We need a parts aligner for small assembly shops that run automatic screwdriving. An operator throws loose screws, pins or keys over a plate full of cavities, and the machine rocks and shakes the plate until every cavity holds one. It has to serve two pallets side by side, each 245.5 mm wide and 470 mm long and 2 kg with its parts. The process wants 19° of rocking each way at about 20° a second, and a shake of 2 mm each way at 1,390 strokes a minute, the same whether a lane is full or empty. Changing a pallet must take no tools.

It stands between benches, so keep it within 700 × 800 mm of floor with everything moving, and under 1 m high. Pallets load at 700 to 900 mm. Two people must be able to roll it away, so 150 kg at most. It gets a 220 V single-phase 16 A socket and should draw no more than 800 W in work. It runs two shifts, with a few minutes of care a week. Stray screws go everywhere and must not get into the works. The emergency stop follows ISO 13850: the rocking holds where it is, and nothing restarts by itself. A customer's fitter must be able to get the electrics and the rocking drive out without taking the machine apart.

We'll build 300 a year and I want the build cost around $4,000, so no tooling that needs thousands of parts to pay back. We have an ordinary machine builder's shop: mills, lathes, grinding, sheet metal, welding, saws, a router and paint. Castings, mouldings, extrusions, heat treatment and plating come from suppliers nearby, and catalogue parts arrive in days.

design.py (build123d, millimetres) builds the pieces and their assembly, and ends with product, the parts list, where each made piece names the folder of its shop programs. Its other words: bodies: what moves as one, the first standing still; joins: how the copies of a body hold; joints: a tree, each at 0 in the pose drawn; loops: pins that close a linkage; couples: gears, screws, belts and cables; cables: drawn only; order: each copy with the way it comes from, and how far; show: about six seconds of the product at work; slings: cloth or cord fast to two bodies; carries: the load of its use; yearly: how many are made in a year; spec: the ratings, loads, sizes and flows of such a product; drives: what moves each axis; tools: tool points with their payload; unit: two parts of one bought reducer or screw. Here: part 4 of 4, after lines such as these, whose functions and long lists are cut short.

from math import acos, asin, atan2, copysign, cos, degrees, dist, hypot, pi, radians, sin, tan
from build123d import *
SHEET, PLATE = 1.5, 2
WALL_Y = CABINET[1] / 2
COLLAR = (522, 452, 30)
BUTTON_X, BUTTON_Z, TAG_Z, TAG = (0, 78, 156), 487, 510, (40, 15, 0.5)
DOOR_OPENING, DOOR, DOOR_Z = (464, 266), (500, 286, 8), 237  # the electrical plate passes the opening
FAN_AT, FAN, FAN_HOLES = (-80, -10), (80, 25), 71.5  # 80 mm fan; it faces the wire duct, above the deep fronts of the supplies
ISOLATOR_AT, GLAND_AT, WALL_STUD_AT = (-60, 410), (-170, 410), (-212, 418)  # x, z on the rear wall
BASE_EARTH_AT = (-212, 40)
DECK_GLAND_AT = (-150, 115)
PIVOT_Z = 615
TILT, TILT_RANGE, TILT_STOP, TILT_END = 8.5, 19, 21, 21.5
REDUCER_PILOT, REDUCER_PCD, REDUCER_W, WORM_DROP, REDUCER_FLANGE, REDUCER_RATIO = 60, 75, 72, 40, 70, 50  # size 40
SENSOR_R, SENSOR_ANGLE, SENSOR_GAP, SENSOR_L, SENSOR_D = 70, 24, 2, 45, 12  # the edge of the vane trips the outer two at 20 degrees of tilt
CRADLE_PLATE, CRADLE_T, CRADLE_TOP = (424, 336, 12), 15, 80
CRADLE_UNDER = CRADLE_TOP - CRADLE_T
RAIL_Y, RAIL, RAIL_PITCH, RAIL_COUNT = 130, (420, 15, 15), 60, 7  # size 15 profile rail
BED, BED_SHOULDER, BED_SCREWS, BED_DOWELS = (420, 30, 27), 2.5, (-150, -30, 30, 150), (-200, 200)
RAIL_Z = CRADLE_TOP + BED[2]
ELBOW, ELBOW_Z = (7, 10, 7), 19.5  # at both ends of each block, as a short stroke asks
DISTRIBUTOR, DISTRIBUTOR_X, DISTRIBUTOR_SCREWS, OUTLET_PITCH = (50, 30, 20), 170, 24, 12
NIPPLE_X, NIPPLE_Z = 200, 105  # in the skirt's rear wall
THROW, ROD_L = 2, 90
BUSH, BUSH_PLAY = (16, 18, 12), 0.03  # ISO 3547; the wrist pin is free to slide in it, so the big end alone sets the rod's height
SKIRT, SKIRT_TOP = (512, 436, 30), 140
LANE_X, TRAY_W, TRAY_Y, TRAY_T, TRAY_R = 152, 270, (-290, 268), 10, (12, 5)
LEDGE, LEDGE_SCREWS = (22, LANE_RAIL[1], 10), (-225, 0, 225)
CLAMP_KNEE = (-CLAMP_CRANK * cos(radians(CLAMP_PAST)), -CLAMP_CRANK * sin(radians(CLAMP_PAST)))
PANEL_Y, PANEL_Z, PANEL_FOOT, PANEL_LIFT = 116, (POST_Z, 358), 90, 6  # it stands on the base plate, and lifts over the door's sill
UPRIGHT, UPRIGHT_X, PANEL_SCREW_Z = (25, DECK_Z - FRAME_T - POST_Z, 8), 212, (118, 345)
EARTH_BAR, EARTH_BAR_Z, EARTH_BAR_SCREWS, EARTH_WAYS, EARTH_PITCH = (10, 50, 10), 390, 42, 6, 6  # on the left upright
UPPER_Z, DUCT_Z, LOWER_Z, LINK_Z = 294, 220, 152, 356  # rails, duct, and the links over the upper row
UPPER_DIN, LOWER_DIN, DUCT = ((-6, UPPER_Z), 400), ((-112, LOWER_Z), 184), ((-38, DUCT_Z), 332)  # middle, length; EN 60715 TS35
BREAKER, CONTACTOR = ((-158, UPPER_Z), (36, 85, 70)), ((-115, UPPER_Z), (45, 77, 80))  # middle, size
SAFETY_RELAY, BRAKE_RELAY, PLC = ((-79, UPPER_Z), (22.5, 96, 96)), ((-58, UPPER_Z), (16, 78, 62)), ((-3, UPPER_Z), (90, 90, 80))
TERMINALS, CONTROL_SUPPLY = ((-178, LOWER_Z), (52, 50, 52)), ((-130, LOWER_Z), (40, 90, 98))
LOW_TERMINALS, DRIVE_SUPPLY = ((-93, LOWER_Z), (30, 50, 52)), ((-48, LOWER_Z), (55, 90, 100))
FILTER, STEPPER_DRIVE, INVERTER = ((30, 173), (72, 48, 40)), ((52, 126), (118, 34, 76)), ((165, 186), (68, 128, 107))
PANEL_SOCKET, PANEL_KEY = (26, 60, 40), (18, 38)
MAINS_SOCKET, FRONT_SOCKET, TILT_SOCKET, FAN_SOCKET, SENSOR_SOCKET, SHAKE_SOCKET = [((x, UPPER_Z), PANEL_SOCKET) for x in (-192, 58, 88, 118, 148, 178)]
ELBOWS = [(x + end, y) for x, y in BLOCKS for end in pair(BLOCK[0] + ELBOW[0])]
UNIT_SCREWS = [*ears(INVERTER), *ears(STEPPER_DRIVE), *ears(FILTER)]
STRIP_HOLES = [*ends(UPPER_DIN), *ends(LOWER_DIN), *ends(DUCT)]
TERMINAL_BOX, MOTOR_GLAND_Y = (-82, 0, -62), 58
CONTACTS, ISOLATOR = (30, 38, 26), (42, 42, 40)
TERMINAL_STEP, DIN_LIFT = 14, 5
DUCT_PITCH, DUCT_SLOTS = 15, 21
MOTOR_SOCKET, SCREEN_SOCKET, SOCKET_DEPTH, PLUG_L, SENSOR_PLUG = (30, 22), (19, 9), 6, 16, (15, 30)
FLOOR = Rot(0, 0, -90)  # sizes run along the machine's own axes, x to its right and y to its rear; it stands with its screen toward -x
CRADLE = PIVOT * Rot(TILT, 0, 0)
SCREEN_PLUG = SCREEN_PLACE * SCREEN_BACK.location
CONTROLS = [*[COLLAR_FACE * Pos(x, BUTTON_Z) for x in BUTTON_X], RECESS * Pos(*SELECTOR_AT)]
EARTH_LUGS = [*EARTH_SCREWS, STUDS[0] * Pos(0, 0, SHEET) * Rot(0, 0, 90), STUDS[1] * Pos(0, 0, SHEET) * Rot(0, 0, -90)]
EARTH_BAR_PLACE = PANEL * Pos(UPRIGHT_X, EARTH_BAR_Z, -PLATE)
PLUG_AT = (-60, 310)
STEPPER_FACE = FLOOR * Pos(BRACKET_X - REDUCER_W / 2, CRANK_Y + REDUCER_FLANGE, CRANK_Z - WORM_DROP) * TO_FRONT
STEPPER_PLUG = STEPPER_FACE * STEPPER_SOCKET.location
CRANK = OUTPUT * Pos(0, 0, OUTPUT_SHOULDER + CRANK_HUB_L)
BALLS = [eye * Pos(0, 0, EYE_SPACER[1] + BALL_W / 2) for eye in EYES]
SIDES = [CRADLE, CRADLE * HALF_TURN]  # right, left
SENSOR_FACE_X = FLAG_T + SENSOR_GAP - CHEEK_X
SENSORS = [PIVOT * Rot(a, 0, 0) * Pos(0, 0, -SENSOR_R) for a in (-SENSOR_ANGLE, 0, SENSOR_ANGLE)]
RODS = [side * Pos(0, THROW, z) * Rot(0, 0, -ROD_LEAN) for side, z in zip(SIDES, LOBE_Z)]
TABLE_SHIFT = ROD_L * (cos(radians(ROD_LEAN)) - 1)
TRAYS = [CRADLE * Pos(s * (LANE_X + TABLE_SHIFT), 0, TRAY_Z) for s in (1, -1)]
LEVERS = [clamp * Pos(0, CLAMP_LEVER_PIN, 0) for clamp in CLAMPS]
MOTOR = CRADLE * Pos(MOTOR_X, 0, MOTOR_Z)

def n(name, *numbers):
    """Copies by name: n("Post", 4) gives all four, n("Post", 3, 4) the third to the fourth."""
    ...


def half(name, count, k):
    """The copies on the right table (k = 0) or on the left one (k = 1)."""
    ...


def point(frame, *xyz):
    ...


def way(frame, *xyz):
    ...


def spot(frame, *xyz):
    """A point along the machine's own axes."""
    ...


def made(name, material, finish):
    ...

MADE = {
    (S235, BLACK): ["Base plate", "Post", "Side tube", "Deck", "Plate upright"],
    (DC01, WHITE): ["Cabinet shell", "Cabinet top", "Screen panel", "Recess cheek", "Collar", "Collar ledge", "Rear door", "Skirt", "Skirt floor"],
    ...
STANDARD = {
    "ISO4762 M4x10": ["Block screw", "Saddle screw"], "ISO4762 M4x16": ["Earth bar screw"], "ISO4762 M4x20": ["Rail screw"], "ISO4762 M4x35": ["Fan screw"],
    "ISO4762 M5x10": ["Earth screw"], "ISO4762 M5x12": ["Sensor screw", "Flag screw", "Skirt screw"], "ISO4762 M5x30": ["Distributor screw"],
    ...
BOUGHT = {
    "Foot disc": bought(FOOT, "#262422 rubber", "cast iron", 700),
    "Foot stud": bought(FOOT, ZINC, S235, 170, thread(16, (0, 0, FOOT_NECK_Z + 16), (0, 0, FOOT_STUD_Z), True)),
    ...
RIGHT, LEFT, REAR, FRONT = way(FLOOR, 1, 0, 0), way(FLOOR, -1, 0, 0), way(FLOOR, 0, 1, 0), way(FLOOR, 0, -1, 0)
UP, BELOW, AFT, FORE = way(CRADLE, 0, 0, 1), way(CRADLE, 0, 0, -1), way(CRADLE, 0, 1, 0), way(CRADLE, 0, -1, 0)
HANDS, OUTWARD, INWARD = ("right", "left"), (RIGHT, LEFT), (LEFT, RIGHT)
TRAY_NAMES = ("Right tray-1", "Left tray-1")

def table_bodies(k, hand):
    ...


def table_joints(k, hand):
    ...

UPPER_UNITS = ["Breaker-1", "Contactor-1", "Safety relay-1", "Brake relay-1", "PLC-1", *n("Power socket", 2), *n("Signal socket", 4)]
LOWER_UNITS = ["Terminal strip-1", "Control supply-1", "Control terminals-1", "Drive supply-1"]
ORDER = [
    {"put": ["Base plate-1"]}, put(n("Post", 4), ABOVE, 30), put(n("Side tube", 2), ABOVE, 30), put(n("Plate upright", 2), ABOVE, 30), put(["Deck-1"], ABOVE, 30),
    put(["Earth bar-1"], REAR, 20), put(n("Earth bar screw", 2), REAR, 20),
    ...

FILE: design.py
JOINS = [
    # MAG fillet welds on the frame; TIG stitches, ground flush, on cabinet and skirt
    *[[post, "Base plate-1", "weld"] for post in n("Post", 4)], *[[f"Post-{k + 1}", f"Side tube-{k // 2 + 1}", "weld"] for k in range(4)],
    *[[side, "Deck-1", "weld"] for side in n("Side tube", 2)],
    *[[bar, plate, "weld"] for bar in n("Plate upright", 2) for plate in ("Base plate-1", "Deck-1")],
    *[[part, "Cabinet shell-1", "weld"] for part in ("Cabinet top-1", "Screen panel-1", *n("Recess cheek", 2))],
    *[[cheek, "Screen panel-1", "weld"] for cheek in n("Recess cheek", 2)],
    ["Collar plinth-1", "Cabinet top-1", "weld"], ["Collar-1", "Collar plinth-1", "weld"],  # stitched from inside
    ["Collar ledge-1", "Collar-1", "weld"], ["Skirt-1", "Skirt floor-1", "weld"],
    # Self-clinching nuts and studs: the sheet flows into their groove, which is left plain
    *[[nut, "Cabinet shell-1", "press"] for nut in [*n("Door nut", 6), "Earth stud-1"]], ["Earth stud-2", "Rear door-1", "press"],
    *[[nut, "Collar ledge-1", "press"] for nut in n("Collar nut", 8)], *[[nut, "Skirt-1", "press"] for nut in n("Gap cover nut", 4)],
    *[[nut, "Electrical plate-1", "press"] for nut in n("Plate nut", len(UNIT_SCREWS + STRIP_HOLES))],
    *[[stud, f"Upper bellows frame-{k + 1}", "press"] for k in range(4) for stud in half("Upper frame stud", 2, k)],
    # m6 dowels in H7 holes
    *[[pin, "Deck-1", "press"] for pin in n("Stand dowel", 4)],
    *[[pin, "Reducer bracket-1", "press"] for pin in [*n("Bracket dowel", 2), *n("Crank stop", 2)]],
    *[[pin, "Cradle plate-1", "press"] for pin in [*n("Cradle dowel", 6), *n("Bed dowel", 4)]],
    *[[pin, f"Table plate-{k + 1}", "press"] for k in (0, 1) for pin in half("Tray dowel", 2, k)],
    ["Stepper plug-1", "Stepper case-1", "press"], ["Screen plug-1", "Screen case-1", "press"],  # they latch
    *[[f"{kind} plug-{k + 1}", f"{kind} socket-{k + 1}", "press"] for kind, count in (("Power", 2), ("Signal", 4)) for k in range(count)],
    *[[clip, "Screen case-1", "clamp"] for clip in n("Screen clip", 4)],
    *[[unit, "Long DIN rail-1", "snap"] for unit in UPPER_UNITS], *[[unit, "Short DIN rail-1", "snap"] for unit in LOWER_UNITS],
    *[[tag, "Collar-1", "glue"] for tag in ("Green tag-1", "Yellow tag-1", "Red tag-1")], ["Green tag-2", "Screen panel-1", "glue"],
    *[[strip, "Bellows-1", "glue"] for strip in n("Upper bellows frame", 4)], *[[seal, "Gap cover-1", "glue"] for seal in n("Gap seal", 2)],
    *[[ring, "Eccentric shaft-1", "press"] for ring in ["Main inner ring-1", "Floating inner ring-1", *n("Big end inner ring", 2)]],
    *[[f"{part}-{k}", f"Connecting rod-{k}", "press"] for part in ("Big end outer ring", "Small end bush") for k in (1, 2)],
    *[[f"Wrist pin-{k}", f"Drive block-{k}", "press"] for k in (1, 2)], ["Main outer ring-1", "Bearing housing-1", "press"],
]


def cable(d, finish, *corners, start=(), frame=FLOOR, bodies=("frame", "frame")):
    """Passes these corners in bends of over three diameters; bodies carry its first and second half; start: points before them."""
    corners = [Vector(corner) for corner in corners]
    ways = [(b - a).normalized() for a, b in zip(corners, corners[1:])]
    through = [(corners[0], ways[0])]
    for corner, before, after in zip(corners[1:], ways, ways[1:]):
        lead = 3.2 * d * tan(radians(before.get_angle(after)) / 2)
        through += [(corner - before * lead, before), (corner + after * lead, after)]
    through.append((corners[-1], ways[-1]))
    return {"d": d, "finish": finish, "through": [*start, *[[bodies[2 * k // len(through)], point(frame, *p), way(frame, *w)] for k, (p, w) in enumerate(through)]]}


def terminal(unit, slot, y):
    """On the unit's side toward the duct, in line with a slot; slots count from the unit's middle."""
    (x, z), size = unit
    x = DUCT[0][0] + DUCT_PITCH * (round((x - DUCT[0][0]) / DUCT_PITCH) + slot)
    return -x, y, z + copysign(size[1] / 2, DUCT_Z - z)


def ducted(d, finish, start, end, depth, lane=0):
    """From one (unit, slot) through the duct to another, so far off the plate; the inverter stands at the duct's open end."""
    y, z = PANEL_Y + depth, DUCT_Z + lane
    a, b = terminal(*start, y), terminal(*end, y)
    if end[0] == INVERTER:
        return cable(d, finish, a, (a[0], y, z), (INVERTER[1][0] / 2 - INVERTER[0][0], y, z))
    return cable(d, finish, a, *[(a[0], y, z), (b[0], y, z)] * (a[0] != b[0]), b)


def top(unit, depth, aside=0):
    (x, z), size = unit
    return aside - x, PANEL_Y + depth, z + size[1] / 2

def linked(finish, start, end, depth):
    """From one unit of the upper row over the top to another."""
    a, b = top(start, depth), top(end, depth)
    return cable(3, finish, a, (*a[:2], LINK_Z), (*b[:2], LINK_Z), b)


def into_plug(socket, z, aside=0, row=0):
    """The last two corners of a lead that comes down from height z into a socket's plug."""
    x, y, _ = top(socket, DIN_LIFT + PANEL_SOCKET[2] + PLUG_L / 2 + row, aside)
    return (x, y, z), (x, y, UPPER_Z + PANEL_KEY[1] / 2 + 3)


def lug_end(k):
    return spot(EARTH_LUGS[k], 17, 0, 2.5)


def earth_wire(k, *corners, start=()):
    """Ends in way k of the earth bar; a corner without a height lies at that way's."""
    x, y, z = spot(EARTH_BAR_PLACE, 0, EARTH_PITCH * (k - (EARTH_WAYS - 1) / 2), EARTH_BAR[2] / 2)
    corners = [(*corner, z)[:3] for corner in corners]
    return cable(3, EARTH, *corners, (x + 22, corners[-1][1], z), (x + 22, y, z), (x, y, z), start=start)


def front_lead(d, finish, corners, z, aside, row):
    """On from its last corner: down to height z, through the saddles, over the electrical plate and into the front plug."""
    (x, y, _), (over, plug) = corners[-1], into_plug(FRONT_SOCKET, z, aside, row)
    return cable(d, finish, *corners, (x, y, z), (x - 16, over[1], z), over, plug)


def button_lead(k, x, y, aside):
    z = BUTTON_Z + 5 * k - 5
    return front_lead(4, SIGNAL, [(BUTTON_X[k], BUTTON_BACK, z), (BUTTON_X[k], -175, z), (x, -175, z), (x, y, z)], 406 + 5 * k, aside, -4)


def tilt_lead(d, finish, aside):
    """From the tilt motor's plug, up beside the motor and over the electrical plate."""
    (x, y, z), (over, plug) = spot(STEPPER_PLUG, 0, aside, PLUG_L), into_plug(TILT_SOCKET, 372, aside)
    return cable(d, finish, (x, y, z), (x, y, z - 21), (over[0], y, z - 21), (over[0], y, over[2]), over, plug)


def fan_lead(aside, finish):
    """Plus or minus, long enough to draw the door off and reach the plug."""
    x, y, end, loop = 52 + aside, 242 + aside, aside - FAN_SOCKET[0][0], 320
    return cable(2, finish, (x, y, DOOR_Z + FAN_AT[1] + FAN[0] / 2), (x, y, loop), (end, y, loop), (end, y, UPPER_Z), (end, PLUG_BACK, UPPER_Z))


def sensor_lead(k, x, y):
    (_, a, b), high, z = spot(SENSORS[k]), 486 - 6 * k, 380 + 5 * k
    return cable(4, SIGNAL, (SENSOR_FACE_X + SENSOR_L + SENSOR_PLUG[1] - 12, a, b), (-56, a, b), (-56, a, high), (x, y, high), (x, y, z), (x, 135, z),
                 *into_plug(SENSOR_SOCKET, z, 8 * k - 8))


def grease_tubes(k):
    """One from each outlet of a table's distributor to an end of a guide block."""
    high, low, tubes = RAIL_Z + ELBOW_Z, CRADLE_TOP + DISTRIBUTOR[2] / 2, []
    for side in (-1, 1):
        for j, x in enumerate(sorted(x + TABLE_SHIFT for x, y in ELBOWS if y * side > 0)):
            outlet = DISTRIBUTOR_X + OUTLET_PITCH * (j - 1.5)
            tubes.append(cable(3, GREASE, (x, side * (RAIL_Y - ELBOW[1] / 2), high), (x, side * 100, high), (outlet, side * 32, low),
                               (outlet, side * DISTRIBUTOR[1] / 2, low), frame=SIDES[k], bodies=(f"{HANDS[k]} table", "cradle")))
    return tubes


def grease_hose(side):
    """From a distributor round the end of the rear rail to its nipple."""
    x, low = side * (BED[0] / 2 + 16), CRADLE_TOP + DISTRIBUTOR[2] / 2
    return cable(4, GREASE, (side * (DISTRIBUTOR_X + DISTRIBUTOR[0] / 2), 0, low), (x, 0, low), (x, 160, NIPPLE_Z), (side * NIPPLE_X, 185, NIPPLE_Z),
                 (side * NIPPLE_X, SKIRT[1] / 2 - 10, NIPPLE_Z), frame=CRADLE, bodies=("cradle", "cradle"))


MAINS, SIGNAL, LOW, EARTH, SHIELDED, GREASE = "black rubber", "grey plastic", "#2850b0 plastic", "#7fae2a plastic", "#d8701c rubber", "white plastic"
BUTTON_BACK, PLUG_BACK = SHEET + 6 + CONTACTS[2] - COLLAR[1] / 2, PANEL_Y + DIN_LIFT + PANEL_SOCKET[2] + PLUG_L
SCREEN_LEAD, SELECTOR_BACK = spot(SCREEN_PLUG, 0, 0, PLUG_L), spot(CONTROLS[3], 0, 0, -SHEET - 6 - CONTACTS[2])
CORD_X, CORD_Z = GLAND_AT
MAINS_X, MOTOR_TERMINAL = -MAINS_SOCKET[0][0], top(INVERTER, 25, INVERTER[0][0] - SHAKE_SOCKET[0][0])

# Supply rails
#   220 V 16 A, on 1.5 mm2: plug, gland, isolator, mains plug of the plate, C16 breaker, filter, terminal strip; from there to the control
#              supply (0.7 A), and through the contactor to the inverter (6.5 A) and the drive supply (1.6 A): 8.8 A, and 11.8 A at the
#              inverter's 150%. Their inrush together is 55 A; the breaker's instant trip begins at 80 A.
#   3 x 220 V 2.8 A: inverter to the shake motor (1.9 A), by the shielded cable that loops from gland to gland under the pivot.
#   48 V 3.2 A: drive supply to the stepper drive (2.2 A at most), which feeds the tilt motor (4 A peak) and reads its encoder.
#   24 V 2.5 A: control supply, through the selector, to the control terminals; these alone feed PLC, screen, safety relay, brake (0.3 A),
#              sensors, lamp and fan.
# Stop circuit
#   The stop button opens both channels of the safety relay, which drops the contactor and cuts the brake's 24 V, so the brake closes.
#   Releasing it restarts nothing: only Reset arms the relay, and only through the contactor's mirror contact, so a welded contactor bars it.
#   The relay's status ends the PLC's cycle; after Reset the PLC waits for Start, and lifts the brake once the stepper drive is ready.
# Signals
#   PLC outputs: step, direction and enable, brake relay, start lamp; serial lines to screen and inverter.
#   PLC inputs: start, safety relay status, stepper drive ready and alarm, and the three tilt sensors.
# Earth
#   The cord's earth runs unswitched to the earth bar, and from there a wire each to base plate, cabinet, door, cradle and the plate's mains plug.
#   On the plate it goes to the terminal strip, whose rail earths the plate, and on to both supplies, the inverter and the motor cable's earth core.
CABLES = [
    # Leads of the machine; each that goes to the electrical plate ends in one of its six coded plugs
    cable(8, MAINS, (PLUG_AT[0] - 17, PLUG_AT[1], 11), (CORD_X, PLUG_AT[1], 11), (CORD_X, PLUG_AT[1], CORD_Z), (CORD_X, 218, CORD_Z),
          (ISOLATOR_AT[0] - ISOLATOR[0] / 2, 218, CORD_Z)),  # mains cord, three cores; it is 2 m long
    cable(6, MAINS, (ISOLATOR_AT[0] + ISOLATOR[0] / 2, 227, CORD_Z), (MAINS_X, 227, CORD_Z), (MAINS_X, 227, 366), *into_plug(MAINS_SOCKET, 366)),  # from the isolator
    front_lead(6, SIGNAL, [SCREEN_LEAD, (SCREEN_LEAD[0], -150, SCREEN_LEAD[2]), (196, -150, SCREEN_LEAD[2])], 378, 5, 4),  # screen: 24 V and serial line
    front_lead(4, LOW, [SELECTOR_BACK, (SELECTOR_BACK[0], -165, SELECTOR_BACK[2]), (205, -165, SELECTOR_BACK[2])], 386, -5, 4),  # selector: 24 V out and back
    button_lead(0, 196, -138, 8), button_lead(1, 204, -138, 0), button_lead(2, 200, -131, -8),  # start with its lamp, reset, stop
    tilt_lead(6, MAINS, 0), tilt_lead(4, SIGNAL, 8), tilt_lead(3, LOW, -8),  # tilt motor, encoder, brake
    fan_lead(0, "#c0281e plastic"), fan_lead(5, "black plastic"),
    sensor_lead(0, -130, 68), sensor_lead(1, -125, 65), sensor_lead(2, -120, 68),
    cable(8, SHIELDED, (*DECK_GLAND_AT, 505), (*DECK_GLAND_AT, 385), *into_plug(SHAKE_SOCKET, 385),
          start=[["cradle", point(MOTOR, TERMINAL_BOX[0], MOTOR_GLAND_Y, TERMINAL_BOX[2]), AFT],
                 ["frame", point(FLOOR, -75, 128, 590), LEFT]]),  # shake motor: three phases and earth
    # Earth bar
    earth_wire(3, (ISOLATOR_AT[0], WALL_Y - SHEET - 6 - ISOLATOR[2]), (ISOLATOR_AT[0], 188)),  # the cord's earth core, from the isolator's earth terminal
    earth_wire(4, lug_end(0), (BASE_EARTH_AT[0], 85, lug_end(0)[2]), (BASE_EARTH_AT[0], 85)),  # base plate
    earth_wire(5, (-125, 75, 500), (-125, 75), start=[["cradle", point(FLOOR, *lug_end(1)), LEFT]]),  # cradle
    earth_wire(1, lug_end(2), lug_end(2)[:2]),  # cabinet
    earth_wire(0, lug_end(3), (*lug_end(3)[:2], 340), (-UPRIGHT_X, lug_end(3)[1], 340), (-UPRIGHT_X, lug_end(3)[1], 200), (-UPRIGHT_X, 200, 200),
               (-UPRIGHT_X, 200)),  # door, with a loop
    earth_wire(2, (MAINS_X + 8, PLUG_BACK, UPPER_Z), (MAINS_X + 8, 196, UPPER_Z), (MAINS_X + 8, 196)),  # mains plug of the plate
    # On the plate: earth
    ducted(3, EARTH, (MAINS_SOCKET, 0), (TERMINALS, 1), 38, 10),
    ducted(3, EARTH, (TERMINALS, -1), (INVERTER, 0), 23),
    ducted(3, EARTH, (TERMINALS, 0), (DRIVE_SUPPLY, 1), 18),
    # 220 V
    ducted(4, MAINS, (MAINS_SOCKET, 0), (BREAKER, 0), 43),
    ducted(4, MAINS, (BREAKER, 0), (FILTER, 0), 18, 10),
    ducted(4, MAINS, (FILTER, 0), (TERMINALS, 0), 23, -10),  # with earth
    ducted(4, MAINS, (TERMINALS, 0), (CONTROL_SUPPLY, 1), 33),  # with earth
    ducted(4, MAINS, (TERMINALS, 0), (CONTACTOR, -1), 28),
    ducted(4, MAINS, (CONTACTOR, -1), (INVERTER, 0), 53),
    ducted(4, MAINS, (CONTACTOR, 0), (DRIVE_SUPPLY, 0), 48),
    cable(6, SHIELDED, MOTOR_TERMINAL, (*MOTOR_TERMINAL[:2], UPPER_Z - PANEL_SOCKET[1] / 2)),  # inverter to the shake socket: three phases and earth
    # 48 V and tilt motor
    ducted(4, LOW, (DRIVE_SUPPLY, -1), (STEPPER_DRIVE, 2), 53, -10),
    ducted(4, MAINS, (STEPPER_DRIVE, 2), (TILT_SOCKET, 0), 43),  # motor
    ducted(3, SIGNAL, (STEPPER_DRIVE, 2), (TILT_SOCKET, 0), 28),  # encoder
    # 24 V
    ducted(3, LOW, (CONTROL_SUPPLY, 1), (FRONT_SOCKET, 1), 43, 10),  # plus, out to the selector
    ducted(3, LOW, (FRONT_SOCKET, 0), (LOW_TERMINALS, 0), 28),  # plus, back from the selector
    ducted(3, LOW, (CONTROL_SUPPLY, 0), (LOW_TERMINALS, 0), 38, 10),  # 0 V only
    ducted(3, LOW, (LOW_TERMINALS, 1), (PLC, 0), 13),
    ducted(3, LOW, (LOW_TERMINALS, 1), (SAFETY_RELAY, 0), 38),
    ducted(3, LOW, (LOW_TERMINALS, 1), (FRONT_SOCKET, 1), 28, -10),  # screen
    ducted(3, LOW, (LOW_TERMINALS, 0), (FAN_SOCKET, 0), 33),
    # Stop circuit
    linked(SIGNAL, FRONT_SOCKET, SAFETY_RELAY, 12),  # stop button, two channels
    linked(SIGNAL, FRONT_SOCKET, CONTACTOR, 18),  # reset button to the mirror contact
    linked(SIGNAL, CONTACTOR, SAFETY_RELAY, 56),  # mirror contact to the reset input
    linked(LOW, SAFETY_RELAY, CONTACTOR, 62),  # contactor coil
    linked(LOW, SAFETY_RELAY, BRAKE_RELAY, 44),  # 24 V for the brake
    linked(LOW, BRAKE_RELAY, TILT_SOCKET, 24),  # brake
    linked(SIGNAL, SAFETY_RELAY, PLC, 68),  # status
    # Signals
    linked(LOW, PLC, BRAKE_RELAY, 50),  # brake relay coil
    linked(SIGNAL, PLC, FRONT_SOCKET, 30),  # start, its lamp, and the screen's serial line
    linked(SIGNAL, PLC, SENSOR_SOCKET, 36),  # three sensors and their 24 V
    ducted(3, SIGNAL, (PLC, 2), (STEPPER_DRIVE, 3), 58, 10),  # step, direction, enable; ready, alarm
    ducted(3, SIGNAL, (PLC, 0), (INVERTER, 0), 48),  # serial line
    # Grease lines
    *grease_tubes(0), *grease_tubes(1), grease_hose(1), grease_hose(-1),
]

SHAKE_FORCE = 350  # N: a table of 6.2 kg with its 2 kg load, 2 mm each way at 1,390 strokes a minute

product = {
    "name": "Two-table rocking and shaking parts aligner",
    "yearly": 300,
    "pieces": {
        **{k: v for (material, finish), names in MADE.items() for name in names for k, v in made(name, material, finish).items()},
        **{name: {"bought": standard} for standard, names in STANDARD.items() for name in names},
        **BOUGHT,
    },
    "bodies": {
        "frame": ["Base plate-1"],
        "cradle": ["Cradle plate-1", "Tilt arm-1", *n("Cheek", 2), *n("Cradle screw", 6), *n("Cradle dowel", 6), *n("Stub shaft", 2), *n("Stub screw", 8),
                   *n("Pillow ring", 2), *n("Pillow set screw", 2), "Flag-1", *n("Flag screw", 2), *n("Rail bed", 2), *n("Bed screw", 8), *n("Bed dowel", 4),
                   *n("Guide rail", 2), *n("Rail screw", 14), "Bearing housing-1", *n("Housing screw", 4), "Main outer ring-1", "Floating outer ring-1",
                   "Bearing cap-1", *n("Cap screw", 4), "Belt-1", "Shake motor-1", "Motor plate-1", *n("Motor screw", 4), *n("Motor post", 4),
                   *n("Post screw", 4), *n("Slot washer", 4), *n("Slot screw", 4), *n("Upper bellows frame", 4), *n("Upper frame stud", 8),
                   *n("Upper frame nut", 8), "Skirt floor-1", "Skirt-1", *n("Skirt screw", 6), "Gap cover-1", *n("Gap cover screw", 4), *n("Gap cover nut", 4),
                   *n("Gap seal", 2), *n("Grease distributor", 2), *n("Distributor screw", 4), *n("Grease nipple", 2), *n("Nipple nut", 2),
                   "Eye spacer-2", "Rod end ball-2", "Shoulder bolt-2",
                   "Earth lug-2", "Toothed washer-2", "Earth screw-2", "Bellows-1"],
        "tilt rotor": ["Stepper rotor-1", "Stepper key-1", "Reducer worm-1"],
        "crank": ["Crank-1", "Reducer wheel-1", "Crank key-1", "End washer-1", "End screw-1", "Eye spacer-1", "Rod end ball-1", "Shoulder bolt-1"],
        "link": ["Link rod-1", *n("Rod end", 2), *n("Link nut", 2)],
        "shake rotor": ["Shake rotor-1", "Pulley key-2", "Pulley-2", "Pulley set screw-2"],
        "eccentric": ["Eccentric shaft-1", "Main inner ring-1", "Floating inner ring-1", "Inner sleeve-1", "Lobe spacer-1", "Locknut-1", *n("Big end inner ring", 2),
                      "End washer-2", "End screw-2", "Pulley key-1", "Pulley-1", "Pulley set screw-1"],
        **table_bodies(0, "right"), **table_bodies(1, "left"),
    },
    "joins": JOINS,
    "joints": [
        {"name": "tilt", "type": "hinge", "on": "frame", "moves": "cradle", "at": [0, 0, PIVOT_Z], "axis": RIGHT, "range": [-TILT_RANGE - TILT, TILT_RANGE - TILT]},
        {"name": "crank", "type": "hinge", "on": "frame", "moves": "crank", "at": point(CRANK), "axis": RIGHT},
        {"name": "link", "type": "hinge", "on": "crank", "moves": "link", "at": point(BALLS[0]), "axis": RIGHT},
        {"name": "tilt rotor", "type": "hinge", "on": "frame", "moves": "tilt rotor", "at": point(STEPPER_FACE), "axis": REAR},
        {"name": "shake", "type": "hinge", "on": "cradle", "moves": "eccentric", "at": point(CRADLE, 0, 0, CRADLE_UNDER), "axis": UP},
        {"name": "shake rotor", "type": "hinge", "on": "cradle", "moves": "shake rotor", "at": point(MOTOR), "axis": UP},
        *table_joints(0, "right"), *table_joints(1, "left"),
    ],
    "loops": [
        {"between": ["link", "cradle"], "at": point(BALLS[1]), "axis": RIGHT},
        *[{"between": [f"{hand} rod", f"{hand} table"], "at": point(RODS[k], ROD_L, 0, 0), "axis": UP} for k, hand in enumerate(HANDS)],
        *[{"between": [f"{hand} clamp link", f"{hand} lever"], "at": point(LEVERS[k], 0, *CLAMP_KNEE), "axis": RIGHT} for k, hand in enumerate(HANDS)],
    ],
    "couples": [
        {"follows": "tilt rotor", "drive": "crank", "ratio": REDUCER_RATIO, "between": ["Reducer worm-1", "Reducer wheel-1"], "unit": True},
        {"follows": "shake rotor", "drive": "shake", "between": ["Pulley-2", "Pulley-1"], "belt": "Belt-1"},
    ],
    # Tilt: the reducer's 40 N m (60 at peak) through the 60 mm crank and the 150 mm arm. The motor stalls at 2 N m x 50 x 0.6 = 60 N m,
    # so a jam, or the crank on a stop pin, stays within that peak. Shake: 370 W at 1,390 a minute, 150% from the inverter.
    "drives": [
        {"joint": "tilt", "by": ["Stepper case-1", "Stepper rotor-1"], "rated": 100, "peak": 150, "speed": 20, "brake": True},
        {"joint": "shake", "by": ["Shake motor-1", "Shake rotor-1"], "rated": 2.5, "peak": 3.8, "speed": 8340},
    ],
    # Each lane takes a pallet that is cut for the customer's part, and is no part of the machine.
    "tools": [{"on": name, "at": point(tray, 0, 0, TRAY_T + LEDGE[2]), "payload_kg": 2} for name, tray in zip(TRAY_NAMES, TRAYS)],
    "slings": [["Bellows-1", "frame", "cradle"]],
    "cables": CABLES,
    "order": ORDER,
    "show": [
        {"move": {"tilt": -TILT}, "seconds": 0.6},
        {"move": {"right clamp": 170, "left clamp": 170}, "seconds": 0.6},
        {"move": {"right clamp": 0, "left clamp": 0}, "seconds": 0.6},
        {"move": {"tilt": -TILT_RANGE - TILT, "shake": 1800}, "seconds": 1.3, "steady": True},
        {"move": {"tilt": TILT_RANGE - TILT, "shake": 5400}, "seconds": 2.4, "steady": True},
        {"move": {"tilt": 0, "shake": 6480}, "seconds": 0.8, "steady": True},
    ],
    "carries": [{"on": list(TRAY_NAMES), "newtons": 40}],
    "spec": {
        "grams": 135000,
        "volts": 220, "watts": 800,
        "work": [{"drive": "shake", "by": "motor", "out": "right table", "travel": 2 * THROW, "newtons": SHAKE_FORCE, "rated": 2500}],
        "loads": [{"joint": "tilt", "newton_metres": 50},
                  *[{"on": f"Wrist pin-{k + 1}", "newtons": SHAKE_FORCE, "way": OUTWARD[k], "at": point(RODS[k], ROD_L, 0, BUSH[2] / 2)} for k in (0, 1)]],
    },
}
